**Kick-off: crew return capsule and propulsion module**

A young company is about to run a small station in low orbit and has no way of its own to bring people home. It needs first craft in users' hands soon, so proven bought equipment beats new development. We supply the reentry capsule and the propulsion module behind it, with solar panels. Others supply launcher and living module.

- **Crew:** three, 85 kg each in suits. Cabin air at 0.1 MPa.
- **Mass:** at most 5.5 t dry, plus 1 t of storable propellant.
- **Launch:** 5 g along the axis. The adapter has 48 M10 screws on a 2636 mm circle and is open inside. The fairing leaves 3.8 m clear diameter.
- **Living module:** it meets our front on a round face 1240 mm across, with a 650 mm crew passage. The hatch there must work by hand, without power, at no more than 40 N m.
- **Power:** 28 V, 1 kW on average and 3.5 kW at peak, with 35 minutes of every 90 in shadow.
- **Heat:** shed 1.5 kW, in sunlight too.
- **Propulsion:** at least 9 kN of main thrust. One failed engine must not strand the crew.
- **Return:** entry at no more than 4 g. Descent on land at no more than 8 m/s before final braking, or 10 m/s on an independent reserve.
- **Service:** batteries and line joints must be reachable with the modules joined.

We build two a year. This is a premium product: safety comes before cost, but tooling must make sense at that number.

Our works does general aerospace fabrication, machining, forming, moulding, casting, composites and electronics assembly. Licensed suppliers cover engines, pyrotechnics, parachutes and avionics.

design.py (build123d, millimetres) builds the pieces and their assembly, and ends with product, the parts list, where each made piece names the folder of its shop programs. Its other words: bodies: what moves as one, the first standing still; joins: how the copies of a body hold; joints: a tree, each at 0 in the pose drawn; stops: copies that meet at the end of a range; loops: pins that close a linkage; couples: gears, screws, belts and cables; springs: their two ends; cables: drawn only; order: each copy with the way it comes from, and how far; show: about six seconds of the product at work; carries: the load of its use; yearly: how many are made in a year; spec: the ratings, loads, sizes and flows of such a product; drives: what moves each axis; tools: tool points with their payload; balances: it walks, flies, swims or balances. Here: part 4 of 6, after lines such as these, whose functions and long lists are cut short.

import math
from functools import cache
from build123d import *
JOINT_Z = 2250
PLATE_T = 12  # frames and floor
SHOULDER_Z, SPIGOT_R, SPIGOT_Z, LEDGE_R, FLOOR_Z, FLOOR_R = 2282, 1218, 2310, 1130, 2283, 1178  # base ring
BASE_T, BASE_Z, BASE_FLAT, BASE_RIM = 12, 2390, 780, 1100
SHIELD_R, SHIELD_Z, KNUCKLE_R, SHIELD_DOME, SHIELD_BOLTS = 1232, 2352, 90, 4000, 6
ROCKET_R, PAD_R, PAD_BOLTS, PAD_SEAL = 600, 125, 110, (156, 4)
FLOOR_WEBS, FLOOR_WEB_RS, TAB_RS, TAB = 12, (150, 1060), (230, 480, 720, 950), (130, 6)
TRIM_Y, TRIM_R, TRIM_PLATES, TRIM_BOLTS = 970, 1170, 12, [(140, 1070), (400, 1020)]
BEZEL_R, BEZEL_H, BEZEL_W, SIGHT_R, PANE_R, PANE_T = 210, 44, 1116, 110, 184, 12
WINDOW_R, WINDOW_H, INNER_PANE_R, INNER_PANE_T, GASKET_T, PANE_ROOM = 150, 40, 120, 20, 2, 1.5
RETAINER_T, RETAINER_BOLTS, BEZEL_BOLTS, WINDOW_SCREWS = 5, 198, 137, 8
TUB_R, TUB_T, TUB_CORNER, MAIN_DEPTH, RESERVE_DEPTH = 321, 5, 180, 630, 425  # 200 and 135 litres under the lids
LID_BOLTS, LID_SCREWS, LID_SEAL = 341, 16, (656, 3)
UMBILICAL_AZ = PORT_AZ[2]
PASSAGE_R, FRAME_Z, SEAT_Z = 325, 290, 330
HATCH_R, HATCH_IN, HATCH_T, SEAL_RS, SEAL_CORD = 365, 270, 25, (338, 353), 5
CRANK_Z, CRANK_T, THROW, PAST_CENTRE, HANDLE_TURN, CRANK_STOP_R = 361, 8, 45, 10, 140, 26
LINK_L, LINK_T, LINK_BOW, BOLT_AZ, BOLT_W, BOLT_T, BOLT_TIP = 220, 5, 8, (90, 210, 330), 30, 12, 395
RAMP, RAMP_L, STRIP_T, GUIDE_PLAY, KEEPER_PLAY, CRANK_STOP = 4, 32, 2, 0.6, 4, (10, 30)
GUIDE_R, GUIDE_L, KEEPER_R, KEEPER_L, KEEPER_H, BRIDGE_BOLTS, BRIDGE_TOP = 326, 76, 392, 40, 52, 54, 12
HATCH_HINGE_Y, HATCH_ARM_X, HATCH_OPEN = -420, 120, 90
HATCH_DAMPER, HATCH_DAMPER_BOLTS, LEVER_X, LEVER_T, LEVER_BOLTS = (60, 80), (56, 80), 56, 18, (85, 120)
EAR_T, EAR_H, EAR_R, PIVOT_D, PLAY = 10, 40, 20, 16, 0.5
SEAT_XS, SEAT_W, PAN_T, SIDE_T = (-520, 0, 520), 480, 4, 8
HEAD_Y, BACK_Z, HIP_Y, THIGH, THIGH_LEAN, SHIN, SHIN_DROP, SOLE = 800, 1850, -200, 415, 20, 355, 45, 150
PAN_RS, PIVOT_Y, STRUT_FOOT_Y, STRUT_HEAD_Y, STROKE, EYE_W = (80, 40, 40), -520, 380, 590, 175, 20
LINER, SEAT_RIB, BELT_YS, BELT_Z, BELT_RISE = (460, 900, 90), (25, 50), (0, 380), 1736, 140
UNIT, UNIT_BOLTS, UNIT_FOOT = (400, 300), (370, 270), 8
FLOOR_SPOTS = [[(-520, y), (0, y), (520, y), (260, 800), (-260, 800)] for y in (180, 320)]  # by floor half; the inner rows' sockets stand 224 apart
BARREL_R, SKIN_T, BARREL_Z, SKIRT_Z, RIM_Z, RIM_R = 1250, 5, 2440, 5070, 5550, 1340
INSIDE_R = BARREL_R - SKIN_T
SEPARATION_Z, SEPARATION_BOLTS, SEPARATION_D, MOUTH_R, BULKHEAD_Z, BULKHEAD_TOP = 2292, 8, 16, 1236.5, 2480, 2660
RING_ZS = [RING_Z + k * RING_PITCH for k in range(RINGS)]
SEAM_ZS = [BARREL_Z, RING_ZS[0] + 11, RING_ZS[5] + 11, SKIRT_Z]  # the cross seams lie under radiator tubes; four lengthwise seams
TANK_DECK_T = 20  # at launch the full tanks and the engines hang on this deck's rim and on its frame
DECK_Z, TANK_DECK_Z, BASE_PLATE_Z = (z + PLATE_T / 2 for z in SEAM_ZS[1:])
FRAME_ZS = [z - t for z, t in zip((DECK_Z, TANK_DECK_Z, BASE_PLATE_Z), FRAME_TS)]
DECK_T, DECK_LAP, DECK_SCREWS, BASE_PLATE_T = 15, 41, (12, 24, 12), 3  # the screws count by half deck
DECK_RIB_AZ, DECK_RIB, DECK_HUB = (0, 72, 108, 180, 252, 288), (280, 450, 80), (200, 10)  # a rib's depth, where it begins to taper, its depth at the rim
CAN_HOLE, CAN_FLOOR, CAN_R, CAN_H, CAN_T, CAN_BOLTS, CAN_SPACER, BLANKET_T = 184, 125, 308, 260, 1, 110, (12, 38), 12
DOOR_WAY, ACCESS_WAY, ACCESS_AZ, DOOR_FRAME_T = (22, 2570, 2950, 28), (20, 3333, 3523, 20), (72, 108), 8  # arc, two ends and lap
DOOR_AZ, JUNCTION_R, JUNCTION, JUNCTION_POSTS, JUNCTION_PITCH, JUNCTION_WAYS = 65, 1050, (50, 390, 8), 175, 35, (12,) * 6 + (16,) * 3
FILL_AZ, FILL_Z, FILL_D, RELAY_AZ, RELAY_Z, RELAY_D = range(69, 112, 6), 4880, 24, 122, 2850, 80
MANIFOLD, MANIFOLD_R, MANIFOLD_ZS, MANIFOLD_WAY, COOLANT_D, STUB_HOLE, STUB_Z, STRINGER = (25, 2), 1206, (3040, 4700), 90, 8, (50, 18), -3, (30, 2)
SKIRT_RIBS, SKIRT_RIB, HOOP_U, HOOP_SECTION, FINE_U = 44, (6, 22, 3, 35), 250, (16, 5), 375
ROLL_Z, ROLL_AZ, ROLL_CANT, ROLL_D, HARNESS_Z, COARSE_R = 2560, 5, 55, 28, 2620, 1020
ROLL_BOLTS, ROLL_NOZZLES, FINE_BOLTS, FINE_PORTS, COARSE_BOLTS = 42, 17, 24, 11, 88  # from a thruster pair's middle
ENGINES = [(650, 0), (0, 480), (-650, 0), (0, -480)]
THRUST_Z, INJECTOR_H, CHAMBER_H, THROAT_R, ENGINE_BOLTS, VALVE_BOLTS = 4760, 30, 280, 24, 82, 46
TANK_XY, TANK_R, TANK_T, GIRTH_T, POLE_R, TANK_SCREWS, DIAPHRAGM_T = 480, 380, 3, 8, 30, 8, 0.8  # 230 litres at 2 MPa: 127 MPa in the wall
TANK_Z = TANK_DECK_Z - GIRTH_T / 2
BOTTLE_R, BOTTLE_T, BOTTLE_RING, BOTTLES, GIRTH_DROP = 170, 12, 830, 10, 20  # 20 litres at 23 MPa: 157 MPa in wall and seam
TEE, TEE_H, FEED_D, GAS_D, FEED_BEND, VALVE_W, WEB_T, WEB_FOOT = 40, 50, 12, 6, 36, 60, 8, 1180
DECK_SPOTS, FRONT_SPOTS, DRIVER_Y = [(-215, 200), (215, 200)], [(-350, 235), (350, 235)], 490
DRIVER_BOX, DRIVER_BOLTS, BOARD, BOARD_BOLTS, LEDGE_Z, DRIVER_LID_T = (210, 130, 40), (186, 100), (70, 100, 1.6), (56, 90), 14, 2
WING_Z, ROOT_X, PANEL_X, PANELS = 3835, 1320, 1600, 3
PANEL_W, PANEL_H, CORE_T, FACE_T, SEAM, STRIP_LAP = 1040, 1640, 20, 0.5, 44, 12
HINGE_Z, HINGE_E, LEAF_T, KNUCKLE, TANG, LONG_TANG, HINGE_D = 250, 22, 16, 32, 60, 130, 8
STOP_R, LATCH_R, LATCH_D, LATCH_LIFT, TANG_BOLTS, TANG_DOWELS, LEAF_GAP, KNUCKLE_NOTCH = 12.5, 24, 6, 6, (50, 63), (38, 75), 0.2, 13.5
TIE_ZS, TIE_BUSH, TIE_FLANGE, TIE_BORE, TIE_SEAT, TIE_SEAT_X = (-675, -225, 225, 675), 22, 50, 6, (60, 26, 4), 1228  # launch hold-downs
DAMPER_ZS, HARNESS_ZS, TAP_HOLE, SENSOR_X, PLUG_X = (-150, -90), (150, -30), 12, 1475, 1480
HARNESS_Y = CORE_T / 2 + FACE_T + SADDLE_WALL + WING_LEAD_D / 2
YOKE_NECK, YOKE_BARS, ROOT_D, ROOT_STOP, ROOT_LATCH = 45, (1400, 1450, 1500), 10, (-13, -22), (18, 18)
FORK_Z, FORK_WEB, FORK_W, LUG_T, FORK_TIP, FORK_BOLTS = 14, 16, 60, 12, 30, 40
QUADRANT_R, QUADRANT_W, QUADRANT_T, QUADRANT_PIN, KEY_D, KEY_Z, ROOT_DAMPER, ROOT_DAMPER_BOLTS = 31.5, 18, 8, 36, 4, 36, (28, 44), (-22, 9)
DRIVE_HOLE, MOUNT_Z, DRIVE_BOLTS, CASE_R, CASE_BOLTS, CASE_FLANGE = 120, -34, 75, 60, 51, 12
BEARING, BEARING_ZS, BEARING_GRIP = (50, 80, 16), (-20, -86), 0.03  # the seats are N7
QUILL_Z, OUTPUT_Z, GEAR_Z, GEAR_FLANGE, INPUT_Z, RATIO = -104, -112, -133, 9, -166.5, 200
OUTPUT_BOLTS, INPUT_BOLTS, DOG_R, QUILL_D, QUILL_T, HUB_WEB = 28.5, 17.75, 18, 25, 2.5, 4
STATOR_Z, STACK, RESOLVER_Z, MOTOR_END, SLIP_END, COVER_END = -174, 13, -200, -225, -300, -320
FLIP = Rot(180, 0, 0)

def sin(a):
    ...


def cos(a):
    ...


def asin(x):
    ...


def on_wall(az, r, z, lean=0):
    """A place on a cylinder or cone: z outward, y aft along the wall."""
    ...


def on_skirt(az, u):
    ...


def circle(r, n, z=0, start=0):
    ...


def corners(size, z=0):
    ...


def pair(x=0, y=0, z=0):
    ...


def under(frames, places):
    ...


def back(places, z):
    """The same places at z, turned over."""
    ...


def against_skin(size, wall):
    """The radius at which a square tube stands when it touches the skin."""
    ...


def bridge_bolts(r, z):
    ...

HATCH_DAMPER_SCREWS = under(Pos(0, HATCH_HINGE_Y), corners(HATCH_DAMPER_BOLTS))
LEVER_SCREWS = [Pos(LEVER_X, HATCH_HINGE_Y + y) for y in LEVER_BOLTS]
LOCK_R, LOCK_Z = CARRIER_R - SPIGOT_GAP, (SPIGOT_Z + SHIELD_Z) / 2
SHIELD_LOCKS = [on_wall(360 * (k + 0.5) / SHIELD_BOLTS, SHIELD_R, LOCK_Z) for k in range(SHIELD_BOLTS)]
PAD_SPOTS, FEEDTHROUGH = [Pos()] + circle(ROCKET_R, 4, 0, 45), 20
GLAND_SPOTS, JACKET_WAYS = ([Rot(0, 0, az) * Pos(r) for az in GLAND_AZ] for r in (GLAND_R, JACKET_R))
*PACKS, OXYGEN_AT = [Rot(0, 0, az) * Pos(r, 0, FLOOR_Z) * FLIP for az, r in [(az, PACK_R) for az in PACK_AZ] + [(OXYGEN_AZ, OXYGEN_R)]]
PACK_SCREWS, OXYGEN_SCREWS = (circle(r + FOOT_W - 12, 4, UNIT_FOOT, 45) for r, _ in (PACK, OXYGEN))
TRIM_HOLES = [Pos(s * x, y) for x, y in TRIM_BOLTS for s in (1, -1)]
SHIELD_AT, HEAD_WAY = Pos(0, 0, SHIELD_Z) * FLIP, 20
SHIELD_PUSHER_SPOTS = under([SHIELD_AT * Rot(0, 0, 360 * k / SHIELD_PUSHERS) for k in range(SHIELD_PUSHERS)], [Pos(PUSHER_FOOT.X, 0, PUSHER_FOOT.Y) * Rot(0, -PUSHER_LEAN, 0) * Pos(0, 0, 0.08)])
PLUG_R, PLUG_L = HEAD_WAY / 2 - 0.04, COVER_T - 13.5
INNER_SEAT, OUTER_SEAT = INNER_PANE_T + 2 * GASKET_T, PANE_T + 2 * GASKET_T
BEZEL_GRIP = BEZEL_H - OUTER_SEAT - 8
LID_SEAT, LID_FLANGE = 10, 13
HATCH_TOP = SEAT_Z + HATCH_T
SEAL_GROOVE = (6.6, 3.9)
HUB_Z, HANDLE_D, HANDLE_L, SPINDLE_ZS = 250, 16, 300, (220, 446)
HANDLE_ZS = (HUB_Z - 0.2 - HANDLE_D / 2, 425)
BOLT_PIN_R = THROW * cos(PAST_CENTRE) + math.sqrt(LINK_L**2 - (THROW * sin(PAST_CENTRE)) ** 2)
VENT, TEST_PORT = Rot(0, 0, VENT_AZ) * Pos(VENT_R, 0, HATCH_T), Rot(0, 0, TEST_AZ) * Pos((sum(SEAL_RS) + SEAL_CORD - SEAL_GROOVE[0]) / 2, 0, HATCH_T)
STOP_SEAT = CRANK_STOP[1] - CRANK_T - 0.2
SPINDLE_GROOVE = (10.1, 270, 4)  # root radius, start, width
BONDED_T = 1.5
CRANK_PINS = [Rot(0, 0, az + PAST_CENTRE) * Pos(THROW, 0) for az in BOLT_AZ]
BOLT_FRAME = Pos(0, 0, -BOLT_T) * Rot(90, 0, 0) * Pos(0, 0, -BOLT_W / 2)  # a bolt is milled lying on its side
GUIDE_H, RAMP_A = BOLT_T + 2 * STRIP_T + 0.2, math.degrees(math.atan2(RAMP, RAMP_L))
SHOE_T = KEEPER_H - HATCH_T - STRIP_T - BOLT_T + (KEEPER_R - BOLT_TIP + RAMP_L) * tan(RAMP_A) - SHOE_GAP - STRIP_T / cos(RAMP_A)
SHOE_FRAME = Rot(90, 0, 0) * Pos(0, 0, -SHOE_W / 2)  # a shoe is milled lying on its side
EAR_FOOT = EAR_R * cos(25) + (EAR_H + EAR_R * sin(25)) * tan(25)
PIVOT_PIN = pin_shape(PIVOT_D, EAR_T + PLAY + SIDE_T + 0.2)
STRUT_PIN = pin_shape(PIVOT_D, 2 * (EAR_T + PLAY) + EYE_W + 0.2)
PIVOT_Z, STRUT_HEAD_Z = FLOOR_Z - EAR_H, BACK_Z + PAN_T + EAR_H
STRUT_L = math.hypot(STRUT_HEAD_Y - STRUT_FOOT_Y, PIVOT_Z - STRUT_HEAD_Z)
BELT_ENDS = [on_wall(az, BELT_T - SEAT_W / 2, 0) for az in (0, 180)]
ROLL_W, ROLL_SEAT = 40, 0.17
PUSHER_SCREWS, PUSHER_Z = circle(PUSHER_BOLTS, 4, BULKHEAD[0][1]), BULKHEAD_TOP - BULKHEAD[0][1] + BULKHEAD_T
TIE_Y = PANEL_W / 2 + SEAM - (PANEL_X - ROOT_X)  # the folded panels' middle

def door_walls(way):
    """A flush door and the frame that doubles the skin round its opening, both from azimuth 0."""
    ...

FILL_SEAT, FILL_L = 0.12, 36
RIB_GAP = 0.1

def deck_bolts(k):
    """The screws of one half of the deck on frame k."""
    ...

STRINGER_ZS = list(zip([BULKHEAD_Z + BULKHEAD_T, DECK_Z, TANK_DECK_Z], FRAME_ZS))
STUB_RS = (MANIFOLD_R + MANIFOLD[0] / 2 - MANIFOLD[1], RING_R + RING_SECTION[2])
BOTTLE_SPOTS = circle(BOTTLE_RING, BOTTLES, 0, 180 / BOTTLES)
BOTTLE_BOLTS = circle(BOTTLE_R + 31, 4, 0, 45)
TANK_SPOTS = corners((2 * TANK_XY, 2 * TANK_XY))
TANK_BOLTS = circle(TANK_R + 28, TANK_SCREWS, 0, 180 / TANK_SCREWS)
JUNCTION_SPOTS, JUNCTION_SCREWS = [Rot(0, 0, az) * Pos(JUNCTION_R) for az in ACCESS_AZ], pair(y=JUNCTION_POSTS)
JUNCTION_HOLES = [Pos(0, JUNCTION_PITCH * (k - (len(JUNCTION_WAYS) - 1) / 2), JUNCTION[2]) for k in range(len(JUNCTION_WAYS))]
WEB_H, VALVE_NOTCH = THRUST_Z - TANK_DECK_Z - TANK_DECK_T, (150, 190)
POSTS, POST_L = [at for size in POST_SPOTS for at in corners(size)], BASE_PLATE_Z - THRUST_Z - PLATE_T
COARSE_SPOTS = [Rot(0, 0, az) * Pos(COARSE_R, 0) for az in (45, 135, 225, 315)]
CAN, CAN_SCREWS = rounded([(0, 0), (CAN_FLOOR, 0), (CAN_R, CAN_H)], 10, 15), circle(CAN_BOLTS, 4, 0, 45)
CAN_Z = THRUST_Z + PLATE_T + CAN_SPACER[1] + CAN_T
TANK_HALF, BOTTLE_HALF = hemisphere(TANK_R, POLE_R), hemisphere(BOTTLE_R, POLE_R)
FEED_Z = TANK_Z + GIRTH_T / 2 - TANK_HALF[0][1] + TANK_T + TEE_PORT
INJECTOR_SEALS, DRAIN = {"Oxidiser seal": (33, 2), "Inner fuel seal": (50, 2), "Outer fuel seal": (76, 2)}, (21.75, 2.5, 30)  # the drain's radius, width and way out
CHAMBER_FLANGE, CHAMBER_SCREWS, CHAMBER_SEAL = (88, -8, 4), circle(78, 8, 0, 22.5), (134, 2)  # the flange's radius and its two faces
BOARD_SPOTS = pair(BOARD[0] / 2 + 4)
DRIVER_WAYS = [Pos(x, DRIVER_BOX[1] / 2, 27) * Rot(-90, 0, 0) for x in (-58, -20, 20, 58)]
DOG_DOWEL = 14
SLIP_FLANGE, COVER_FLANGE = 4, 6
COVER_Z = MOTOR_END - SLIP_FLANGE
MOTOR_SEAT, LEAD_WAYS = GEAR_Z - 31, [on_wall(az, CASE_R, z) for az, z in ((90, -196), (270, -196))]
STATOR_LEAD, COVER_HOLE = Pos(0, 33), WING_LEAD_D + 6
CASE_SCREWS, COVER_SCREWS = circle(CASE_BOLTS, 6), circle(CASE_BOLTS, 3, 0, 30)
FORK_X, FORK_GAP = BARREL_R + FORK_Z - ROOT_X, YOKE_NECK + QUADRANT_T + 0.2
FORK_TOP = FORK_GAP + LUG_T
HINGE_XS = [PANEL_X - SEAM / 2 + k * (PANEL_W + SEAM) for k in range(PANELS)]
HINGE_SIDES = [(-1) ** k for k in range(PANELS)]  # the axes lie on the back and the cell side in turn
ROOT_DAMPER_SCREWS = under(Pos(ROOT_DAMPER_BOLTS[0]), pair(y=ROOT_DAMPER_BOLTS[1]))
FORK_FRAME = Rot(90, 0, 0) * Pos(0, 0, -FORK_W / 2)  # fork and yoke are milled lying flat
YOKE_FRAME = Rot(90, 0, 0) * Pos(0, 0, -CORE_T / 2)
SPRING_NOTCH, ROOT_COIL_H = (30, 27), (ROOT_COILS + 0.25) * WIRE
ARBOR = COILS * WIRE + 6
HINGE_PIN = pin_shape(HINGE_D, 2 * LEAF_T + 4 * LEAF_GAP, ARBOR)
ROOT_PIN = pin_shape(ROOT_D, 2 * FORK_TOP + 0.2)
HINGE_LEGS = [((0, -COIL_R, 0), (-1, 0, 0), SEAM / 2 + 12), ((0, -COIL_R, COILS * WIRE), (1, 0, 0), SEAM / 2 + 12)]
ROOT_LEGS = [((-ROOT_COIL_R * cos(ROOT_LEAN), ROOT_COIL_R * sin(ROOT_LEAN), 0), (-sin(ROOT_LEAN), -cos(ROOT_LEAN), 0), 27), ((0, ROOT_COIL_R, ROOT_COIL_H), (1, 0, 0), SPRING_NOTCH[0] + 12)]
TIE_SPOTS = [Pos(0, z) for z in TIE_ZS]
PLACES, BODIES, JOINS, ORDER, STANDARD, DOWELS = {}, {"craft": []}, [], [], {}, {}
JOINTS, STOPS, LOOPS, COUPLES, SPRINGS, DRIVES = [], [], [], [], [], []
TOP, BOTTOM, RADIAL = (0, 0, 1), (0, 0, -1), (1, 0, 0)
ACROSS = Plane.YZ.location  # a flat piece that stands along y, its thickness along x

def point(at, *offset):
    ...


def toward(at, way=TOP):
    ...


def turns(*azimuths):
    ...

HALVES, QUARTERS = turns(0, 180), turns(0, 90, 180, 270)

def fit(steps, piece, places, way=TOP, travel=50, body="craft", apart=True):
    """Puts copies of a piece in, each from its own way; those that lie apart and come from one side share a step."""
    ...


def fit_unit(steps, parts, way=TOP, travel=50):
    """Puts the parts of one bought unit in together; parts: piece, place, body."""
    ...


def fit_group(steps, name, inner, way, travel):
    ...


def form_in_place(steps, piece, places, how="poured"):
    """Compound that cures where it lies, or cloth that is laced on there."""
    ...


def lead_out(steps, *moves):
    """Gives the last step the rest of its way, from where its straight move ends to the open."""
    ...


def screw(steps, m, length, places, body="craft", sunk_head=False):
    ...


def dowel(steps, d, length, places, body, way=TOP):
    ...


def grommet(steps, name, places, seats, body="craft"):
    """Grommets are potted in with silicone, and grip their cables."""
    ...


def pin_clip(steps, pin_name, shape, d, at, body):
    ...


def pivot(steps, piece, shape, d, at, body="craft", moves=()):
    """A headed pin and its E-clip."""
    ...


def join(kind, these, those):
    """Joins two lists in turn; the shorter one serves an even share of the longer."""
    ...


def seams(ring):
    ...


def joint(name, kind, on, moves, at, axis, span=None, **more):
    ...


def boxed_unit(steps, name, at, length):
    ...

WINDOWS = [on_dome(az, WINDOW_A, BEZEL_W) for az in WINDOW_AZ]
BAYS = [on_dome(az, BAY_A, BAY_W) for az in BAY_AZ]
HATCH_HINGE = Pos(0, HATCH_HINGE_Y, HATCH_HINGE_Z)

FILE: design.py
def build_hatch(frame):
    door, spindle = [], []
    rim = fit(door, "Hatch rim", Pos(0, 0, SEAT_Z), body="hatch")
    dish = fit(door, "Hatch dish", Pos(), TOP, 100, "hatch")
    hub = fit(door, "Hatch hub", Pos(), TOP, 30, "hatch")
    arms = fit(door, "Hatch arm", [HATCH_HINGE * Pos(x) * ACROSS for x in (HATCH_ARM_X, -HATCH_ARM_X - SIDE_T)], (0, 1, 0), body="hatch")
    join("weld", arms + dish, rim)
    join("weld", hub, dish)
    join("glue", fit(door, "Hatch shield", Pos(), BOTTOM, 90, "hatch"), dish)
    for piece, r in zip(("Inner hatch seal", "Outer hatch seal"), SEAL_RS):
        join("glue", fit(door, piece, Pos(0, 0, SEAT_Z + SEAL_GROOVE[1] / 2), BOTTOM, 10, "hatch"), rim)  # dabs of silicone keep it in the open door
    for piece, m, at in (("Equalising valve", 16, VENT), ("Test coupling", 10, TEST_PORT)):
        fit(door, f"Bonded seal M{m}", Pos(0, 0, SEAT_Z) * at, TOP, 5, "hatch")
        fit(door, piece, Pos(0, 0, SEAT_Z + BONDED_T) * at, TOP, 35, "hatch")
    stop = dowel(door, *CRANK_STOP, Pos(-CRANK_STOP_R, 0, CRANK_Z - 0.2 - STOP_SEAT), "hatch")
    join("press", stop, hub)
    shaft = fit(spindle, "Hatch spindle", Pos(), body="handle")
    crank = fit(spindle, "Hatch crank", Pos(0, 0, CRANK_Z), TOP, 90, "handle")
    join("weld", crank, shaft)
    STANDARD["Spindle seal"] = "ORING 20x3"
    fit(spindle, "Spindle seal", Pos(0, 0, SPINDLE_GROOVE[1] + SPINDLE_GROOVE[2] / 2), BOTTOM, 55, "handle")
    fit_group(door, "hatch spindle", spindle, TOP, 150)
    joint("hatch", "hinge", "craft", "hatch", HATCH_HINGE, RADIAL, [0, HATCH_OPEN], after={"handle": HANDLE_TURN}, holds_by="hand")  # weightless in flight; on the ground it sinks on its damper to its stop
    joint("handle", "hinge", "hatch", "handle", Pos(0, 0, CRANK_Z), BOTTOM, [0, HANDLE_TURN])
    STOPS.extend({"joint": "handle", "at": a, "between": crank + stop} for a in (0, HANDLE_TURN))
    STOPS.extend([{"joint": "hatch", "at": 0, "between": rim + frame}, {"joint": "hatch", "at": HATCH_OPEN, "between": arms[:1] + frame}])
    level, unlocked = CRANK_Z + CRANK_T, HANDLE_TURN - PAST_CENTRE
    for k, (turn, throw) in enumerate(zip(turns(*BOLT_AZ), CRANK_PINS), 1):
        eye = turn * Pos(BOLT_PIN_R, 0, level)
        seat, lined = turn * Pos(GUIDE_R, 0, HATCH_TOP), []
        join("glue", fit(door, "Bolt strip", seat, body="hatch"), rim)
        fit(door, "Hatch bolt", eye * BOLT_FRAME, (0, 1, 0), body=f"bolt {k}")
        join("glue", fit(lined, "Bolt guide", seat, body="hatch"), fit(lined, "Bolt strip", seat * Pos(0, 0, GUIDE_H - STRIP_T), BOTTOM, 20, "hatch"))
        fit_group(door, f"bolt guide {k}", lined, TOP, 50)
        fit(door, "Hatch link", throw * Pos(0, 0, level + 0.5) * Rot(0, 0, -PAST_CENTRE - asin(THROW * sin(PAST_CENTRE) / LINK_L)), body=f"link {k}")
        fit(door, "Link screw", throw * Pos(0, 0, level), TOP, 20, "handle")
        fit(door, "Link screw", eye, TOP, 20, f"bolt {k}")
        joint(f"bolt {k}", "slide", "hatch", f"bolt {k}", eye, RADIAL, [math.floor(THROW * cos(unlocked) + math.sqrt(LINK_L**2 - (THROW * sin(unlocked)) ** 2) - BOLT_PIN_R), math.ceil(THROW + LINK_L - BOLT_PIN_R)])
        joint(f"link {k}", "hinge", "handle", f"link {k}", throw * Pos(0, 0, level), TOP)
        LOOPS.append({"between": [f"link {k}", f"bolt {k}"], "at": point(eye), "axis": list(TOP)})
    fit(door, "Hatch handle", [on_wall(0, -HANDLE_L / 2, z) for z in HANDLE_ZS], TOP, HANDLE_L / 2 + 20, "handle")
    STANDARD["Set screw"] = "ISO4026 M8x12"
    fit(door, "Set screw", [Pos(0, 0, z) * turn * Pos(0, 0, HANDLE_D / 2 + 12) for z, turn in zip(HANDLE_ZS, (FLIP, Pos()))], TOP, 20, "handle")
    screw(door, 8, 40, bridge_bolts(GUIDE_R, HATCH_TOP + GUIDE_H + BRIDGE_TOP), "hatch")
    join("weld", fit(ORDER, "Ear", [HATCH_HINGE * Pos(x) * ACROSS for x in (HATCH_ARM_X + SIDE_T + PLAY, -HATCH_ARM_X - SIDE_T - PLAY - EAR_T)], (0, 1, 0)), frame)
    fit_group(ORDER, "hatch", door, TOP, 2000)
    for turn in HALVES:
        pivot(ORDER, "Pivot pin", PIVOT_PIN, PIVOT_D, HATCH_HINGE * turn * Pos(HATCH_ARM_X + SIDE_T + PLAY + EAR_T) * Rot(0, -90, 0))
    fit_unit(ORDER, [("Hatch damper housing", HATCH_HINGE, "craft"), ("Hatch damper rotor", HATCH_HINGE, "hatch")], TOP, 100)
    screw(ORDER, 8, 20, under(Pos(0, 0, SEAT_Z + UNIT_FOOT), HATCH_DAMPER_SCREWS))
    screw(ORDER, 8, 30, under(Pos(0, 0, HATCH_TOP + LEVER_T), LEVER_SCREWS), "hatch")
    for k, foot in enumerate(under(turns(*BOLT_AZ), [Pos(KEEPER_R, 0, SEAT_Z)]), 1):
        keeper, roof = [], foot * Pos(0, 0, KEEPER_H)
        fit(keeper, "Bolt keeper", foot)
        shoe = fit(keeper, "Keeper shoe", roof * SHOE_FRAME, (0, -1, 0), KEEPER_H + 5)
        screw(keeper, 6, 20, roof * Pos(0, 0, BRIDGE_TOP))
        join("glue", fit(keeper, "Shoe strip", roof * Pos(0, 0, -SHOE_T) * Rot(0, RAMP_A, 0) * FLIP), shoe)
        fit_group(ORDER, f"keeper {k}", keeper, TOP, 70)
    screw(ORDER, 8, 80, bridge_bolts(KEEPER_R, SEAT_Z + KEEPER_H + BRIDGE_TOP))


# ---------------------------------------------------------------- the floor with seats and units, and what closes the capsule
# The batteries stand beyond the seats' feet, where they lift out toward the hatch.
FLOOR_UNITS = [["Inertial unit", "Cabin distributor", "Flight computer", "Cabin radio"], ["Air cleaner", "Flight computer", "Heat exchanger", "Cabin battery", "Cabin battery"]]
PADS = under(Pos(0, 0, BASE_Z + BASE_T), PAD_SPOTS)
GLANDS = under(Pos(0, 0, BASE_Z + BASE_T), GLAND_SPOTS)
STRUT_LEAN = math.degrees(math.atan2(STRUT_HEAD_Y - STRUT_FOOT_Y, PIVOT_Z - STRUT_HEAD_Z))
STRUTS = [Pos(x, STRUT_FOOT_Y, PIVOT_Z) * Rot(180 + STRUT_LEAN, 0, 0) for x in SEAT_XS]
FLOOR_SOCKETS = []


def seat_angle(strut):
    """The angle at the foot pivot between the floor and the strut's head."""
    arm, base = math.hypot(STRUT_HEAD_Y - PIVOT_Y, PIVOT_Z - STRUT_HEAD_Z), STRUT_FOOT_Y - PIVOT_Y
    return math.degrees(math.acos((arm**2 + base**2 - strut**2) / (2 * arm * base)))

def build_seat(steps, k, floor):
    x, seat, body = SEAT_XS[k], [], f"seat {k + 1}"
    foot, head = Pos(x, PIVOT_Y, PIVOT_Z), Pos(x, STRUT_HEAD_Y, STRUT_HEAD_Z)
    cheeks = [Pos(u) * ACROSS for u in (EYE_W / 2 + PLAY, -EYE_W / 2 - PLAY - EAR_T)]
    pan = fit(seat, "Seat pan", Pos(x), body=body)
    ribs = fit(seat, "Seat rib", [Pos(x, STRUT_HEAD_Y + v, BACK_Z + PAN_T) * Rot(90, 0, 0) for v in (-EAR_FOOT - 0.05, EAR_FOOT + 0.05 + SIDE_T)], (0, 1, 0), body=body)
    brace = fit(seat, "Seat brace", Pos(x), body=body)
    flanks = fit(seat, "Seat side", [Pos(x + u) * ACROSS for u in (SEAT_W / 2, -SEAT_W / 2 - SIDE_T)], (0, -1, 0), 900, body)
    ears = fit(seat, "Ear", under(head, cheeks), (0, 1, 0), body=body)
    join("weld", ribs + brace + flanks + ears, pan)
    join("weld", flanks, brace)
    for rib in ribs:
        join("weld", flanks + ears, [rib])
    join("glue", fit(seat, "Seat liner", Pos(x, HEAD_Y - LINER[1] / 2 - 10, BACK_Z) * FLIP, TOP, 150, body), pan)
    belts = [Pos(x, y, BELT_Z) for y in BELT_YS]
    fit(seat, "Seat belt", belts, BOTTOM, 40, body)
    screw(seat, 8, 10, under(belts, BELT_ENDS), body)
    sides = [Pos(u) * ACROSS for u in (SEAT_W / 2 - PLAY - EAR_T, PLAY - SEAT_W / 2)]
    join("weld", fit(steps, "Ear", under(under(foot, sides) + under(Pos(x, STRUT_FOOT_Y, PIVOT_Z), cheeks), [Rot(0, 0, 180)]), (0, 1, 0)), floor[::-1])
    strut = fit_unit(steps, [("Strut cylinder", STRUTS[k], f"strut {k + 1}"), ("Strut rod", STRUTS[k] * Pos(0, 0, STRUT_L) * FLIP, f"rod {k + 1}")], TOP, 80)
    through = Pos(-EYE_W / 2 - PLAY - EAR_T) * Rot(0, 90, 0)
    pivot(steps, "Strut pin", STRUT_PIN, PIVOT_D, Pos(x, STRUT_FOOT_Y, PIVOT_Z) * through * Rot(0, 0, 180))
    fit_group(steps, body, seat, BOTTOM, 400)
    pivot(steps, "Strut pin", STRUT_PIN, PIVOT_D, head * through, body, [(0, 0, 45), (0, HEAD_Y - STRUT_HEAD_Y + 60, 0), (0, 0, -900)])
    for turn in HALVES:
        pivot(steps, "Pivot pin", PIVOT_PIN, PIVOT_D, foot * turn * Pos(SEAT_W / 2 - PLAY - EAR_T) * Rot(0, 90, 0) * Rot(0, 0, 90), moves=[(0, -100, 0), (0, 0, -440), (0, -150, 0), (0, 0, -500)])
    joint(body, "hinge", "craft", body, foot, (-1, 0, 0), [0, math.ceil(seat_angle(STRUT_L + STROKE) - seat_angle(STRUT_L))])
    joint(f"strut {k + 1}", "hinge", "craft", f"strut {k + 1}", STRUTS[k], RADIAL)
    joint(f"seat lift {k + 1}", "slide", f"strut {k + 1}", f"rod {k + 1}", STRUTS[k], TOP, [0, STROKE])
    LOOPS.append({"between": [f"rod {k + 1}", body], "at": point(head), "axis": list(RADIAL)})
    DRIVES.append({"joint": f"seat lift {k + 1}", "by": strut, "rated": 4000, "peak": 6000, "speed": 100, "brake": True})


def build_floor(cone):
    base = []
    ring = fit(base, "Base ring", HALVES, (0, 1, 0))
    seams(ring)
    dish = fit(base, "Base dish", Pos(0, 0, BASE_Z) * FLIP, BOTTOM, 100)
    join("weld", dish, ring)
    join("weld", fit(base, "Base pad", PADS), dish)
    join("weld", fit(base, "Line gland", GLANDS), dish)
    webs = fit(base, "Floor web", under(turns(*range(0, 360, 360 // FLOOR_WEBS)), [Pos(0, PLATE_T / 2, FLOOR_Z + PLATE_T) * Rot(90, 0, 0)]), (0, -1, 0), 120)
    join("weld", webs, dish)
    floor = fit(base, "Floor half", under(HALVES, [Pos(0, 0, FLOOR_Z)]), BOTTOM, 120, apart=False)
    join("weld", floor, ring)
    join("weld", webs, floor)  # in the floor's slots
    seams(floor)
    for turn, names, places in zip(HALVES, FLOOR_UNITS, FLOOR_SPOTS):
        FLOOR_SOCKETS.extend(boxed_unit(base, name, turn * Pos(*spot, FLOOR_Z) * FLIP, 20) for name, spot in zip(names, places))
    for k in range(len(SEAT_XS)):
        build_seat(base, k, floor)
    for at in PACKS:
        fit(base, "Hydrazine pack", at, TOP, 20)
        lead_out(base, (0, 0, -30), (0, -25, 0), (0, 0, -50), (0, -500, 0))
        *open_above, under_seat = sorted(under(at, PACK_SCREWS), key=lambda place: place.position.Y)
        screw(base, 8, 20, open_above)
        screw(base, 8, 20, under_seat)
        lead_out(base, (0, 0, -100), (math.copysign(700, at.position.X), 0, 0))
    fit(base, "Oxygen bottle", OXYGEN_AT)
    screw(base, 8, 20, under(OXYGEN_AT, OXYGEN_SCREWS))
    stack = [HALVES[1] * Pos(0, 0, FLOOR_Z - PLATE_T * (k + 1)) for k in range(TRIM_PLATES)]
    fit(base, "Trim weight", stack, BOTTOM, 100, apart=False)
    screw(base, 12, 160, under(stack[-1], back(TRIM_HOLES, 0)))
    fit_group(ORDER, "floor", base, TOP, 900)
    join("weld", cone, ring)
    return ring


def close_capsule():
    for at in WINDOWS:
        inner, outer = at * Pos(0, 0, -INNER_SEAT), at * Pos(0, 0, BEZEL_H - OUTER_SEAT)
        # each pane's first gasket is stuck to it and centres it, so that glass meets no metal
        join("glue", fit(ORDER, "Inner gasket", inner), fit(ORDER, "Inner pane", inner * Pos(0, 0, GASKET_T)))
        fit(ORDER, "Inner gasket", at * FLIP, BOTTOM)
        fit(ORDER, "Bezel", at)
        screw(ORDER, 6, 30, under(at, circle(BEZEL_BOLTS, WINDOW_SCREWS, BEZEL_GRIP)))
        join("glue", fit(ORDER, "Outer gasket", outer), fit(ORDER, "Outer pane", outer * Pos(0, 0, GASKET_T)))
        fit(ORDER, "Outer gasket", at * Pos(0, 0, BEZEL_H) * FLIP, BOTTOM)
        fit(ORDER, "Pane retainer", at * Pos(0, 0, BEZEL_H))
        screw(ORDER, 5, 16, under(at, circle(RETAINER_BOLTS, WINDOW_SCREWS, BEZEL_H + RETAINER_T)), sunk_head=True)
    for at, piece in zip(BAYS, ("Main parachute", "Reserve parachute")):
        fit(ORDER, piece, at, TOP, MAIN_DEPTH + 80)
        fit(ORDER, "Lid seal", at * Pos(0, 0, -0.39 * LID_SEAL[1]), TOP, 80)
        lid = fit(ORDER, "Bay lid", at, TOP, 80)
        fit(ORDER, "Lid screw", under(at, circle(LID_BOLTS, LID_SCREWS, LID_SEAT)), TOP, 25)  # they part at 51 kN, under the ejector's 60; the vented bay's air puts 0.3 on them
        join("glue", fit(ORDER, "Flame trap", at, TOP, 20), lid)
        join("glue", form_in_place(ORDER, "Bridle potting", at), lid)
    seats = under(PADS, [Pos(0, 0, PLATE_T)])
    fit(ORDER, "Pad seal", under(seats, [Pos(0, 0, 0.39 * PAD_SEAL[1])]), TOP, 10)
    fit(ORDER, "Altimeter", seats[0])
    fit(ORDER, "Landing rocket", seats[1:])
    screw(ORDER, 8, 16, under(seats, circle(PAD_BOLTS, 4, UNIT_FOOT)))
    shield = []
    carrier = fit(shield, "Shield carrier", SHIELD_AT)
    join("weld", fit(shield, "Shield pusher", SHIELD_PUSHER_SPOTS, TOP, 300), carrier)
    face = fit(shield, "Base shield", SHIELD_AT, BOTTOM, 320)
    join("glue", carrier + face, form_in_place(shield, "Shield underlay", SHIELD_AT))
    fit(ORDER, "Shield seal", Pos(), TOP, 320)
    fit_group(ORDER, "base shield", shield, TOP, 300)
    fit(ORDER, "Shield bolt", under(SHIELD_LOCKS, [Pos(0, 0, LOCK_R - SHIELD_R)]), TOP, 65)  # their holes are drilled through carrier and ring together
    join("glue", face, fit(ORDER, "Shield plug", under(SHIELD_LOCKS, [Pos(0, 0, 0.2 - PLUG_L)]), TOP, 20))


# ---------------------------------------------------------------- barrel and skirt
COURSES = [("Roll skin", "Umbilical skin", "Roll skin", "Front skin"), ("Drive skin", "Access skin", "Left drive skin", "Radiator skin"),
           ("Aft skin", "Fill skin", "Left aft skin", "Aft radiator skin")]
MANIFOLDS = under(turns(90, 270), [Pos(MANIFOLD_R, 0, MANIFOLD_ZS[0])])
ROLL_JETS = [on_wall(az + s * ROLL_AZ, INSIDE_R - ROLL_SEAT, ROLL_Z) * Rot(0, 0, 180 * (s < 0)) for az in (0, 180) for s in (-1, 1)]  # neighbours fire away from each other
TIE_SEATS = [Pos(x * TIE_SEAT_X, TIE_Y, WING_Z + z) * Rot(0, 90 * x, 0) for x in (1, -1) for z in TIE_ZS]
CUTTERS = back(TIE_SEATS, -TIE_SEAT[1])
FILLS = [on_wall(az, INSIDE_R - FILL_SEAT, FILL_Z) for az in FILL_AZ]  # oxidiser twice, helium, oxygen, nitrogen, coolant, fuel twice
RELAY = on_wall(RELAY_AZ, BARREL_R, RELAY_Z) * FLIP
FINE_JETS = [on_skirt(az, FINE_U) for az in range(0, 360, 90)]
UMBILICAL_WAY = on_wall(UMBILICAL_AZ, BARREL_R, HARNESS_Z)
DOORS = [("Service door", "Door frame", DOOR_AZ, DOOR_WAY, 0)] + [("Access door", "Access frame", az, ACCESS_WAY, 1) for az in ACCESS_AZ]


def build_barrel(steps):
    ring = fit(steps, "Front ring", HALVES, (0, 1, 0))
    seams(ring)
    join("weld", fit(steps, "Front bulkhead", Pos(0, 0, BULKHEAD_TOP) * FLIP, BOTTOM), ring)
    fit(steps, "Separation pusher", Pos(0, 0, PUSHER_Z), TOP, 80)
    screw(steps, 6, 16, under(Pos(0, 0, BULKHEAD_TOP) * FLIP, PUSHER_SCREWS))
    frames, stringers = [], []
    for k, (bay, piece) in enumerate(zip(("Front", "Middle", "Aft"), ("Deck frame", "Tank frame", "Aft frame"))):
        stringers.append(fit(steps, f"{bay} stringer", under(turns(-45, 45, 135, 225), [Pos(against_skin(*STRINGER), 0, STRINGER_ZS[k][0])])))
        frames.append(fit(steps, piece, under(turns(-90, 90), [Pos(0, 0, FRAME_ZS[k])]), (0, 1, 0)))
        join("weld", stringers[k], frames[k])
    mounts = fit(steps, "Drive mount", [on_wall(az, BARREL_R + MOUNT_Z, WING_Z) for az in (0, 180)])
    join("weld", mounts + mounts, frames[0] + frames[1])
    skins = [[fit(steps, piece, turn * Rot(0, 0, -45), (1, 1, 0), 100)[0] for piece, turn in zip(course, QUARTERS)] for course in COURSES]
    for k, course in enumerate(skins):
        seams(course)
        join("weld", course, skins[k - 1] if k else ring)
        join("weld", course, stringers[k])
        join("weld", course[::2], frames[k])
    for _, piece, az, way, course in DOORS:
        half = door_walls(way)[1][3] / 2
        join("weld", fit(steps, piece, Rot(0, 0, az - half), (-cos(half), -sin(half), 0), 200), [skins[course][1]])
        lead_out(steps, (0, 0, 2600))
    for at in FILLS:
        join("weld", fit(steps, "Fill coupling", at, BOTTOM, 80), [skins[2][1]])
        lead_out(steps, (0, 0, 300))
    stubs = [[], []]
    for k, z in reversed(list(enumerate(RING_ZS, 1))):
        hoop = []
        halves = fit(hoop, "Radiator tube", under(HALVES, [Pos(0, 0, z)]), (0, 1, 0))
        seams(halves)
        fit_group(steps, f"radiator ring {k}", hoop, BOTTOM, z - JOINT_Z + 30)
        join("weld", halves, skins[sum(z > seam for seam in SEAM_ZS[1:])][1::2])  # stitched, to pass the heat
        for turn, half, ends in zip(HALVES, halves, stubs):
            ends += fit(steps, "Coolant stub", turn * on_wall(90, STUB_RS[0], z + STUB_Z), BOTTOM, 160)
            lead_out(steps, (0, 0, 2200))
            join("weld", ends[-1:], [half])
    join("weld", fit(steps, "Tie seat", TIE_SEATS), [skins[1 + (at.position.Z > SEAM_ZS[2])][2 * (at.position.X < 0)] for at in TIE_SEATS])
    for at, side, ends in zip(MANIFOLDS, ("feed", "return"), stubs):
        capped = []
        manifold = fit(capped, "Manifold", at)
        join("weld", fit(capped, "Manifold cap", under(at, [FLIP, Pos(0, 0, MANIFOLD_ZS[1] - MANIFOLD_ZS[0])]), TOP, 10), manifold)
        fit_group(steps, f"{side} manifold", capped, toward(at, (-1, 0, 0)), 150)
        lead_out(steps, (0, 0, 2200))
        join("weld", ends, manifold)
    skirt = fit(steps, "Skirt panel", under(QUARTERS, [Rot(0, 0, -45)]), (1, 1, 0), 100)
    seams(skirt)
    join("weld", skirt, skins[2])
    azimuths = [360 * (k + 0.5) / SKIRT_RIBS for k in range(SKIRT_RIBS)]
    beneath = [skirt[round(az / 90) % 4] for az in azimuths]
    ribs = fit(steps, "Skirt rib", [on_skirt(az, 0) for az in azimuths], TOP, 20)
    join("weld", ribs + fit(steps, "Skirt rib", [on_skirt(az, 0) * Pos(0, 0, -SKIN_T - SKIRT_RIB[2] - RIB_GAP / 2) for az in azimuths], BOTTOM, 20), beneath + beneath)
    hoop = fit(steps, "Skirt hoop", HALVES, (0, 1, 0))
    seams(hoop)
    join("weld", ribs, hoop)
    foot = fit(steps, "Launch ring", HALVES, TOP, 40, apart=False)
    seams(foot)
    join("weld", skirt, foot)
    join("glue", fit(steps, "Cradle pad", Pos(), BOTTOM, 200), ring)
    join("glue", fit(steps, "Relay antenna", RELAY, BOTTOM, 40), [skins[0][1]])
    for at in CUTTERS:
        fit(steps, "Cord cutter", at, TOP, 160)
        lead_out(steps, (0, 0, 2500))
    join("glue", fit(steps, "Umbilical grommet", UMBILICAL_WAY, TOP, 20), [skins[0][1]])
    for at in ROLL_JETS:
        fit(steps, "Roll thruster pair", at, BOTTOM, 20)
        lead_out(steps, (0, 0, 250), [300 * c for c in toward(at, BOTTOM)], (0, 0, 3000))
    screw(steps, 5, 12, under(ROLL_JETS, pair(0, ROLL_BOLTS, SKIN_T + ROLL_SEAT)))
    fit(steps, "Fine thruster pair", FINE_JETS)
    screw(steps, 5, 12, under(FINE_JETS, back(pair(y=FINE_BOLTS), -SKIN_T)))


# ---------------------------------------------------------------- decks, tanks and engines
DECK_UNITS = [["Pump pack", "Power regulator", "Main battery", "Main battery"], ["Propulsion controller", "Gas panel", "Main battery", "Emergency battery"]]
DECK_TOP = Pos(0, 0, DECK_Z + DECK_T)
DRIVERS = under(HALVES, [DECK_TOP * Pos(0, DRIVER_Y)])
BOTTLE_SEATS = under(DECK_TOP, BOTTLE_SPOTS)
BREATHING_GAS = (1, 3, 6, 8)
BOTTLE_MIDDLE = Pos(0, 0, GIRTH_T + GIRTH_DROP)
BOTTLE_TEE = BOTTLE_MIDDLE * Pos(0, 0, BOTTLE_T - BOTTLE_HALF[0][1])
TANK_TEE = Pos(0, 0, GIRTH_T / 2 - TANK_HALF[0][1] + TANK_T)
TANKS = under(Pos(0, 0, TANK_Z), TANK_SPOTS)
INJECTORS = [Pos(x, y, THRUST_Z + PLATE_T) * Rot(0, 0, az) for (x, y), az in zip(ENGINES, (90, 0, 270, 180))]  # each valve's +x looks toward an oxidiser tank
GAS_ELBOWS = [at * Rot(0, 0, 180 * (at.position.X > 0)) for at in under(BOTTLE_SEATS, [BOTTLE_TEE]) + under(TANKS, [FLIP * TANK_TEE])]
ISOLATORS = under(TANKS, [TANK_TEE * Pos(0, 0, TEE_H)])
COARSE_JETS = under(Pos(0, 0, BASE_PLATE_Z + BASE_PLATE_T), COARSE_SPOTS)
JUNCTIONS = under(DECK_TOP * Pos(0, 0, POST_L), JUNCTION_SPOTS)
CANS = [Pos(x, y, CAN_Z) for x, y in ENGINES]
DECK_SOCKETS, LINE_VALVES = [], []


def fit_deck_screws(steps, k, z, length):
    screw(steps, 8, length, under(under(HALVES, [Pos(0, 0, z)]), deck_bolts(k)))


def build_equipment_deck(steps):
    deck = []
    plates = fit(deck, "Equipment deck", under(HALVES, [Pos(0, 0, DECK_Z)]), (0, 1, 0))
    seams(plates)
    hub = fit(deck, "Deck hub", Pos(0, 0, DECK_Z) * FLIP)
    ribs = fit(deck, "Deck rib", under(turns(*DECK_RIB_AZ), [Pos(0, -WEB_T / 2, DECK_Z) * Rot(-90, 0, 0)]), (0, 1, 0), DECK_RIB[0] + 20)
    join("weld", hub, plates)
    join("weld", ribs, plates)
    join("weld", ribs, hub)
    join("weld", ribs + hub, fit(deck, "Hub cap", Pos(0, 0, DECK_Z - DECK_RIB[0]) * FLIP))
    for k, at in enumerate(BOTTLE_SEATS):
        bottle, kind = [], "Sphere" if k in BREATHING_GAS else "Bottle"
        domes = fit(bottle, f"{kind} dome", at * BOTTLE_MIDDLE) + fit(bottle, f"{kind} neck dome", at * BOTTLE_MIDDLE * FLIP, BOTTOM)
        seams(domes)
        join("weld", fit(bottle, f"{kind} girth", at, BOTTOM, 180), domes[:1])
        join("weld", fit(bottle, "Sphere elbow" if k in BREATHING_GAS else "Elbow", GAS_ELBOWS[k]), domes[1:])
        fit_group(deck, f"{'breathing gas' if k in BREATHING_GAS else 'helium'} bottle {k + 1}", bottle, TOP, 200)
    screw(deck, 8, 20, under(under(BOTTLE_SEATS, [Pos(0, 0, GIRTH_T)]), BOTTLE_BOLTS))
    spots_of_half = [DECK_TOP * Pos(*p) for p in DECK_SPOTS] + [Pos(*p, DECK_Z) * Rot(0, 180, 0) for p in FRONT_SPOTS]
    for turn, names in zip(HALVES, DECK_UNITS):
        DECK_SOCKETS.extend(boxed_unit(deck, name, turn * at, 20) for name, at in zip(names, spots_of_half))
    for at in DRIVERS:
        grommet(deck, "Box grommet", under(at, DRIVER_WAYS), fit(deck, "Driver box", at))
        boards = under(at * Pos(0, 0, LEDGE_Z), BOARD_SPOTS)
        fit(deck, "Driver board", boards)
        screw(deck, 3, 8, under(boards, corners(BOARD_BOLTS, BOARD[2])))
        fit(deck, "Driver lid", at * Pos(0, 0, DRIVER_BOX[2]))
        screw(deck, 6, 55, under(at, corners(DRIVER_BOLTS, DRIVER_BOX[2] + DRIVER_LID_T)))
    feet = under(under(DECK_TOP, JUNCTION_SPOTS), JUNCTION_SCREWS)
    fit(deck, "Base post", feet)
    screw(deck, 8, 25, back(feet, -DECK_T))
    fit(deck, "Junction plate", JUNCTIONS)
    screw(deck, 8, 20, under(feet, [Pos(0, 0, POST_L + JUNCTION[2])]))
    for piece, size in (("Bulkhead union", 12), ("Bulkhead connector", 16)):
        fit(deck, piece, under(JUNCTIONS, [at for at, m in zip(JUNCTION_HOLES, JUNCTION_WAYS) if m == size]), TOP, 35)
    fit_group(steps, "equipment deck", deck, TOP, 2800)
    fit_deck_screws(steps, 0, DECK_Z + DECK_T, 25)


def build_tank_deck(steps):
    deck, engines, tees = [], [], []
    plates = fit(deck, "Tank deck", under(HALVES, [Pos(0, 0, TANK_DECK_Z)]), (0, 1, 0))
    seams(plates)
    upright = Pos(0, WEB_T / 2, TANK_DECK_Z + TANK_DECK_T) * Rot(90, 0, 0)
    webs = fit(deck, "Long web", upright, (0, 1, 0)) + fit(deck, "Short web", under(turns(90, 270), [upright]), (0, 1, 0), WEB_H + 20)
    join("weld", webs, plates)
    join("weld", webs[1:], webs[:1])
    for k, at in enumerate(TANKS):
        tank = []
        girth = fit(tank, "Tank girth", at * Pos(0, 0, -GIRTH_T / 2))
        join("weld", fit(tank, "Diaphragm", at * Pos(0, 0, GIRTH_T / 2), BOTTOM), girth)
        halves = fit(tank, "Tank half", [at * turn * Pos(0, 0, -GIRTH_T / 2) for turn in (Pos(), FLIP)], BOTTOM)
        ends = fit(tank, "Elbow", GAS_ELBOWS[BOTTLES + k]) + fit(tank, "Tee", at * TANK_TEE)
        join("weld", fit(tank, "Isolation valve", ISOLATORS[k]), ends[1:])
        join("weld", halves, girth)
        join("weld", ends, halves)
        tees += ends[1:]
        fit_group(deck, f"{'fuel' if k % 2 else 'oxidiser'} tank {k // 2 + 1}", tank, BOTTOM, 530)
    screw(deck, 8, 20, under(TANKS, back(TANK_BOLTS, -GIRTH_T / 2)))
    plate = fit(engines, "Thrust plate", Pos(0, 0, THRUST_Z))
    fit(engines, "Injector", INJECTORS)
    screw(engines, 8, 30, under(INJECTORS, back(circle(ENGINE_BOLTS, 4, 0, 45), -PLATE_T)))
    fit(engines, "Can spacer", under(under(CANS, [Pos(0, 0, -CAN_T - CAN_SPACER[1])]), CAN_SCREWS))
    for k, at in enumerate(CANS, 1):
        can = []
        join("glue", fit(can, "Engine can", at), fit(can, "Engine blanket", at, BOTTOM, 100))  # with ceramic cement
        fit_group(engines, f"engine can {k}", can, TOP, 60)
    screw(engines, 6, 50, under(CANS, CAN_SCREWS))
    fit(engines, "Chamber seal", under(INJECTORS, [Pos(0, 0, INJECTOR_H + CHAMBER_FLANGE[1])]), TOP, 300)
    for at in INJECTORS:
        fit_unit(engines, [("Chamber", at * Pos(0, 0, INJECTOR_H), "craft"), ("Nozzle", at * Pos(0, 0, INJECTOR_H + CHAMBER_H), "craft")], TOP, 300)
    screw(engines, 6, 30, under(INJECTORS, back(CHAMBER_SCREWS, 0)))
    for piece, (_, cord) in INJECTOR_SEALS.items():
        fit(engines, piece, under(INJECTORS, [Pos(0, 0, -0.39 * cord)]), BOTTOM, 20)
    valves = fit(engines, "Engine valve", under(INJECTORS, [FLIP]))
    screw(engines, 6, 16, under(INJECTORS, back(circle(VALVE_BOLTS, 4), -UNIT_FOOT)))
    fit(engines, "Base post", under(Pos(0, 0, THRUST_Z + PLATE_T), POSTS), TOP, 850)
    screw(engines, 8, 25, under(Pos(0, 0, THRUST_Z), back(POSTS, 0)))
    fit_group(deck, "engines", engines, TOP, 220)
    join("weld", plate, webs)
    for at, tee, turn in zip(TANKS, tees, (Pos(), Rot(0, 180, 0), Rot(0, 0, 180), FLIP)):  # each tank feeds the two engines beside it
        x, y, _ = at.position
        port = Pos(x, y, FEED_Z) * turn
        outward = [Rot(0, 90, 0), Rot(0, -90, 0)]
        latches = [fit(deck, "Line valve", port * way * Pos(0, 0, TEE / 2), toward((turn * way).inverse()), 60)[0] for way in outward]
        LINE_VALVES.append([port * way * Pos(0, 0, (TEE + TEE_H) / 2) for way in outward])
        lines = (fit(deck, "Long feed line", port * Pos(TEE / 2 + TEE_H), toward(turn.inverse()), 30)
                 + fit(deck, "Short feed line", port * outward[1] * Pos(0, 0, TEE / 2 + TEE_H), toward((turn * outward[1]).inverse()), 30))
        join("weld", latches, [tee])
        join("weld", lines, latches)
        join("weld", lines, [valves[0 if x > 0 else 2], valves[1 if y > 0 else 3]])
    fit_group(steps, "tank deck", deck, TOP, 1900)
    fit_deck_screws(steps, 1, TANK_DECK_Z + TANK_DECK_T, 40)
    for k, turn in enumerate(HALVES):
        half, jets = [], COARSE_JETS[2 * k : 2 * k + 2]
        fit(half, "Base plate", turn * Pos(0, 0, BASE_PLATE_Z))
        fit(half, "Coarse thruster pair", jets)
        screw(half, 6, 12, under(jets, back(pair(y=COARSE_BOLTS), -BASE_PLATE_T)))
        fit_group(steps, f"base plate {k + 1}", half, TOP, 560)
    fit_deck_screws(steps, 2, BASE_PLATE_Z + BASE_PLATE_T, 12)
    screw(steps, 8, 16, under(Pos(0, 0, BASE_PLATE_Z + BASE_PLATE_T), POSTS))


# ---------------------------------------------------------------- wing drives and wings; the left is the right turned about y
WINGS = {"right": Pos(0, 0, WING_Z), "left": Pos(0, 0, WING_Z) * Rot(0, 180, 0)}
DRIVE = on_wall(0, BARREL_R, 0)
HINGES = [Pos(x) * (Pos() if side > 0 else FLIP) * Pos(0, HINGE_E) for x, side in zip(HINGE_XS, HINGE_SIDES)]

def build_drive(steps, side):
    at, shaft, rotor = WINGS[side] * DRIVE, f"{side} shaft", f"{side} rotor"
    drive, gear, motor = [], [], []
    case, rings = fit(drive, "Bearing case", at), []
    for z, way in zip(BEARING_ZS, (TOP, BOTTOM)):
        rings += fit_unit(drive, [("Bearing outer ring", at * Pos(0, 0, z), "craft"), ("Bearing inner ring", at * Pos(0, 0, z), shaft)], way, 60)
    join("press", rings[::2], case)
    output = fit(drive, "Output shaft", at, TOP, 110, shaft)
    join("press", rings[1::2], output)
    grommet(drive, "Harness grommet", at * Pos(0, 0, FORK_Z - 4), output, shaft)
    fit(drive, "Lock nut", at * Pos(0, 0, BEARING_ZS[1]) * FLIP, TOP, 45, shaft)
    reducer = fit_unit(gear, [("Reducer housing", at, "craft"), ("Reducer output", at, shaft), ("Reducer input", at, rotor)])
    hub = fit(gear, "Rotor hub", at, BOTTOM, 20, rotor)
    screw(gear, 3, 10, under(at, back(circle(INPUT_BOLTS, 6), INPUT_Z - HUB_WEB)), rotor)
    magnets = fit(gear, "Motor rotor", at, BOTTOM, 30, rotor)
    join("glue", magnets, hub)
    spindle = []
    dog = fit(spindle, "Drive dog", at, body=shaft)
    quill = fit(spindle, "Quill", at, BOTTOM, 45, shaft)
    join("glue", quill, dog)  # with retaining compound
    join("press", dowel(spindle, 5, DOG_DOWEL, under(at, pair(DOG_R, 0, QUILL_Z - 5)), shaft), dog)
    fit_group(gear, f"{side} quill", spindle, toward(at), 200)
    screw(gear, 4, 16, under(at, circle(OUTPUT_BOLTS, 6, QUILL_Z, 30)), shaft)
    fit_group(drive, f"{side} gear", gear, toward(at, BOTTOM), 40)
    shell = fit(motor, "Motor case", at)
    stator = fit(motor, "Motor stator", at, BOTTOM, 60)
    join("glue", stator, shell)
    grommet(motor, "Motor grommet", under(under(at, LEAD_WAYS), [Pos(0, 0, -1)]), shell)
    fit_group(drive, f"{side} motor", motor, toward(at, BOTTOM), 180)
    screw(drive, 4, 50, under(at, back(CASE_SCREWS, MOTOR_SEAT)))
    join("glue", fit_unit(drive, [("Resolver stator", at, "craft"), ("Resolver rotor", at, shaft)], BOTTOM, 110), shell + quill)
    join("glue", fit_unit(drive, [("Slip ring stator", at, "craft"), ("Slip ring rotor", at, shaft)], BOTTOM, 90)[1:], quill)
    grommet(drive, "Cover grommet", under(at, back([STATOR_LEAD], COVER_END)), fit(drive, "Drive cover", at, BOTTOM, 80))
    screw(drive, 4, 20, under(at, back(COVER_SCREWS, COVER_Z - COVER_FLANGE)))
    fit_group(steps, f"{side} drive", drive, toward(at, BOTTOM), 300)
    lead_out(steps, (0, 0, 1900))
    screw(steps, 8, 20, under(at, back(circle(DRIVE_BOLTS, 6), MOUNT_Z - CASE_FLANGE)))
    lead_out(steps, [400 * c for c in toward(at, BOTTOM)], (0, 0, 1900))
    joint(f"{side} wing", "hinge", "craft", shaft, at, (0, 0, 1 if side == "right" else -1))
    joint(rotor, "hinge", "craft", rotor, at, (0, 0, 1 if side == "right" else -1))
    COUPLES.append({"follows": rotor, "drive": f"{side} wing", "ratio": -RATIO, "between": [reducer[2], reducer[1]], "unit": True})
    DRIVES.append({"joint": f"{side} wing", "by": stator + magnets, "rated": 40, "peak": 56, "speed": 0.6, "brake": False})


def latches(line):
    return [f"{line} upper latch", f"{line} lower latch"]


def lifted(*lines):
    """The lock pins as they stand while they ride on their tracks."""
    return {name: LATCH_LIFT for line in lines for name in latches(line)}


def fit_latches(steps, line, places, body):
    for name, at in zip(latches(line), places):
        pair_of = fit_unit(steps, [("Latch body", at, body), ("Latch pin", at, name)], TOP, 25)
        joint(name, "slide", body, name, at, TOP, [0, LATCH_LIFT], holds_by=pair_of)


def fit_spring(steps, piece, at, legs, bodies, way, travel):
    ends = [[body, point(at, *(Vector(root) + Vector(leg) * length))] for body, (root, leg, length) in zip(bodies, legs)]
    SPRINGS.append({"copy": fit(steps, piece, at, way, travel, bodies[1])[0], "from": ends[0], "to": ends[1]})


def inboard_leaves(steps, hinge, body, way, travel):
    return fit(steps, "Latch leaf", hinge * Pos(0, 0, HINGE_Z + LEAF_GAP), way, travel, body) + fit(steps, "Stop leaf", hinge * Pos(0, 0, -HINGE_Z - LEAF_GAP - LEAF_T), (way[0], way[1], -way[2]), travel, body)


def build_panel(side, k):
    """Gives the panel's steps, the leaves at its root, those at its tip, and its faces by the side that they are on."""
    steps, body, wing = [], f"{side} panel {k + 1}", WINGS[side]
    at = wing * Pos(HINGE_XS[k] + (SEAM + PANEL_W) / 2) * YOKE_FRAME
    back_face = fit(steps, "Panel face", at * Pos(0, 0, -FACE_T), body=body)
    core = fit(steps, "Panel core" if k < PANELS - 1 else "Tip core", at, body=body)
    leaves = fit(steps, "Hinge leaf", [wing * HINGES[k] * Pos(0, 0, z) * Rot(0, 180, 0) for z in (HINGE_Z - LEAF_GAP, LEAF_T + LEAF_GAP - HINGE_Z)], RADIAL, LONG_TANG + 15, body)
    tips = inboard_leaves(steps, wing * HINGES[k + 1], body, RADIAL, 60) if k < PANELS - 1 else []
    front_face = fit(steps, "Panel face", at * Pos(0, 0, CORE_T), body=body)
    for face in (back_face, front_face):
        join("glue", core + leaves + tips, face)
    grommet(steps, "Panel grommet", at * Pos(0, 0, CORE_T + FACE_T), core, body)
    bushes = fit(steps, "Tie bush" if k else "Tie post", under(at * Pos(0, 0, CORE_T / 2), TIE_SPOTS), BOTTOM, 40, body)
    join("glue", bushes, back_face)
    join("glue", bushes, core)
    saddles = [wing * Pos(HINGE_XS[k] + SEAM / 2 + x, HARNESS_Y, HARNESS_ZS[1 - k % 2]) for x in (90, 400, PANEL_W - 90)[: 3 if tips else 2]]
    join("glue", fit(steps, "Harness saddle", saddles, (0, 1, 0), 20, body), back_face)
    join("glue", fit(steps, "Cell array", at * Pos(0, 0, CORE_T + FACE_T), body=body), front_face)
    if tips:
        on_cells = HINGE_SIDES[k + 1] > 0
        strip = fit(steps, "Seam strip", at * Pos(PANEL_W / 2 - STRIP_LAP, 0, CORE_T + FACE_T if on_cells else -2 * FACE_T), TOP if on_cells else BOTTOM, body=body)
        join("glue", strip, front_face if on_cells else back_face)
    return steps, leaves, tips, {1: back_face, -1: front_face}


def build_wing(side):
    wing, shaft, yoke_body = WINGS[side], f"{side} shaft", f"{side} yoke"
    root, yoke = wing * Pos(ROOT_X), []
    fork = fit(ORDER, "Root fork", root * FORK_FRAME, RADIAL, body=shaft)
    screw(ORDER, 8, 25, under(root * on_wall(0, FORK_X + FORK_WEB, 0), corners((FORK_BOLTS, FORK_BOLTS))), shaft)
    frame = fit(yoke, "Yoke", wing * YOKE_FRAME, body=yoke_body)
    sheet = fit(yoke, "Yoke sheet", wing * YOKE_FRAME * Pos(0, 0, -FACE_T), BOTTOM, body=yoke_body)
    join("glue", frame + fit(yoke, "Sun sensor", wing * YOKE_FRAME * Pos(SENSOR_X), TOP, 35, yoke_body), sheet)
    join("glue", fit(yoke, "Harness plug", wing * Pos(PLUG_X, HARNESS_Y, HARNESS_ZS[0]), (0, 1, 0), 20, yoke_body), sheet)
    tips = inboard_leaves(yoke, wing * HINGES[0], yoke_body, TOP, 20)
    screw(yoke, 6, 30, [wing * turn * Pos(HINGE_XS[0] - x, 0, HINGE_Z + LEAF_GAP + LEAF_T) for turn in (Pos(), FLIP) for x in TANG_BOLTS], yoke_body)
    pins = dowel(yoke, 6, 30, [wing * turn * Pos(HINGE_XS[0] - x, 0, HINGE_Z + LEAF_GAP + LEAF_T - 30) for turn in (Pos(), FLIP) for x in TANG_DOWELS], yoke_body)
    join("press", pins, tips)  # their seats are reamed through leaf and yoke together, with the two knuckles in line
    join("press", pins, frame)
    quadrants = [fit(yoke, "Root quadrant", root * Pos(0, 0, z), way, 20, yoke_body)[0] for z, way in ((YOKE_NECK, TOP), (-YOKE_NECK - QUADRANT_T, BOTTOM))]
    keys = dowel(yoke, 6, 20, [root * turn * Pos(QUADRANT_PIN, 0, YOKE_NECK + QUADRANT_T - 20) for turn in (Pos(), FLIP)], yoke_body)
    join("press", keys, quadrants)
    join("press", keys, frame)
    fit_spring(yoke, "Root spring", root * Pos(0, 0, -ROOT_COIL_H / 2), ROOT_LEGS, (shaft, yoke_body), (-1, 0, 0), 45)
    fit_group(ORDER, yoke_body, yoke, toward(wing, RADIAL), 90)
    top = root * Pos(0, 0, FORK_TOP)
    pivot(ORDER, "Root pin", ROOT_PIN, ROOT_D, top * FLIP * Rot(0, 0, 90), yoke_body)
    join("press", dowel(ORDER, KEY_D, CORE_T, root * Pos(0, 0, KEY_Z) * YOKE_FRAME, yoke_body), frame)
    stop = dowel(ORDER, 6, 130, root * Pos(*ROOT_STOP, -65), shaft)
    join("press", stop, fork)
    joint(f"{side} root", "hinge", shaft, yoke_body, root, BOTTOM, [0, 90], after=lifted(f"{side} root"))
    STOPS.extend({"joint": f"{side} root", "at": a, "between": end + stop} for a, end in ((0, quadrants[:1]), (90, frame)))
    locks = [root * Pos(*ROOT_LATCH) * turn * Pos(0, 0, FORK_TOP) for turn in (Pos(), FLIP)]
    fit(ORDER, "Latch spacer", locks, TOP, 10, shaft)
    fit_latches(ORDER, f"{side} root", locks, shaft)
    # Three times as stiff as a fold's damper, against a weaker spring: the folds open first and lift the panels off the barrel, and the root follows
    fit_unit(ORDER, [("Root damper housing", top, shaft), ("Root damper rotor", top, yoke_body)], TOP, 15)
    screw(ORDER, 4, 20, under(top * Pos(0, 0, LUG_T), ROOT_DAMPER_SCREWS), shaft)
    inner, faces = yoke_body, {1: sheet}
    for k in range(PANELS):
        hinge, body, name = wing * HINGES[k], f"{side} panel {k + 1}", f"{side} fold {k + 1}"
        steps, leaves, next_tips, next_faces = build_panel(side, k)
        fit_group(ORDER, body, steps, toward(wing, RADIAL), 80)
        stop = dowel(ORDER, LATCH_D, 30, hinge * Pos(0, -STOP_R, LEAF_T + LEAF_GAP - HINGE_Z) * FLIP, body, BOTTOM)
        join("press", stop, leaves[1:])
        for turn, ends in ((Pos(), (inner, body)), (Rot(0, 180, 0), (body, inner))):
            seat, sprung = hinge * turn * Pos(0, 0, HINGE_Z - LEAF_GAP - LEAF_T), []
            arbor = fit(sprung, "Hinge pin", seat, body=body)
            fit_spring(sprung, "Hinge spring", seat * Pos(0, 0, 3 - ARBOR), HINGE_LEGS, ends, TOP, ARBOR + 40)
            fit_group(ORDER, f"{name} {'upper' if ends[0] == inner else 'lower'} pin", sprung, toward(seat, BOTTOM), 45)
            pin_clip(ORDER, arbor[0], HINGE_PIN, HINGE_D, seat * Rot(0, 0, -90), body)
        up = HINGE_SIDES[k]  # the springs' 5 J would shear the stop: the damper lets the line close at 0.04 rad/s
        at = hinge * Pos(0, 0, min(up * z for z in DAMPER_ZS))
        join("glue", fit_unit(ORDER, [("Damper housing", at, inner), ("Damper rotor", at, body)], (0, 1, 0), 30), faces[up] + next_faces[up])
        before = [{**lifted(f"{side} root"), f"{side} root": 90}, {**lifted(f"{side} fold 3"), f"{side} fold 3": 180}, {}][k]  # the order in which the wing is stowed by hand
        joint(name, "hinge", inner, body, hinge, TOP, [0, 180], after={**lifted(name), **before})
        STOPS.extend({"joint": name, "at": a, "between": stop + tips[1:]} for a in (0, 180))
        fit_latches(ORDER, name, [hinge * turn * Pos(0, -LATCH_R, HINGE_Z + LEAF_GAP + LUG_T) for turn in (Pos(), Rot(0, 180, 0))], inner)
        inner, tips, faces = body, next_tips, next_faces
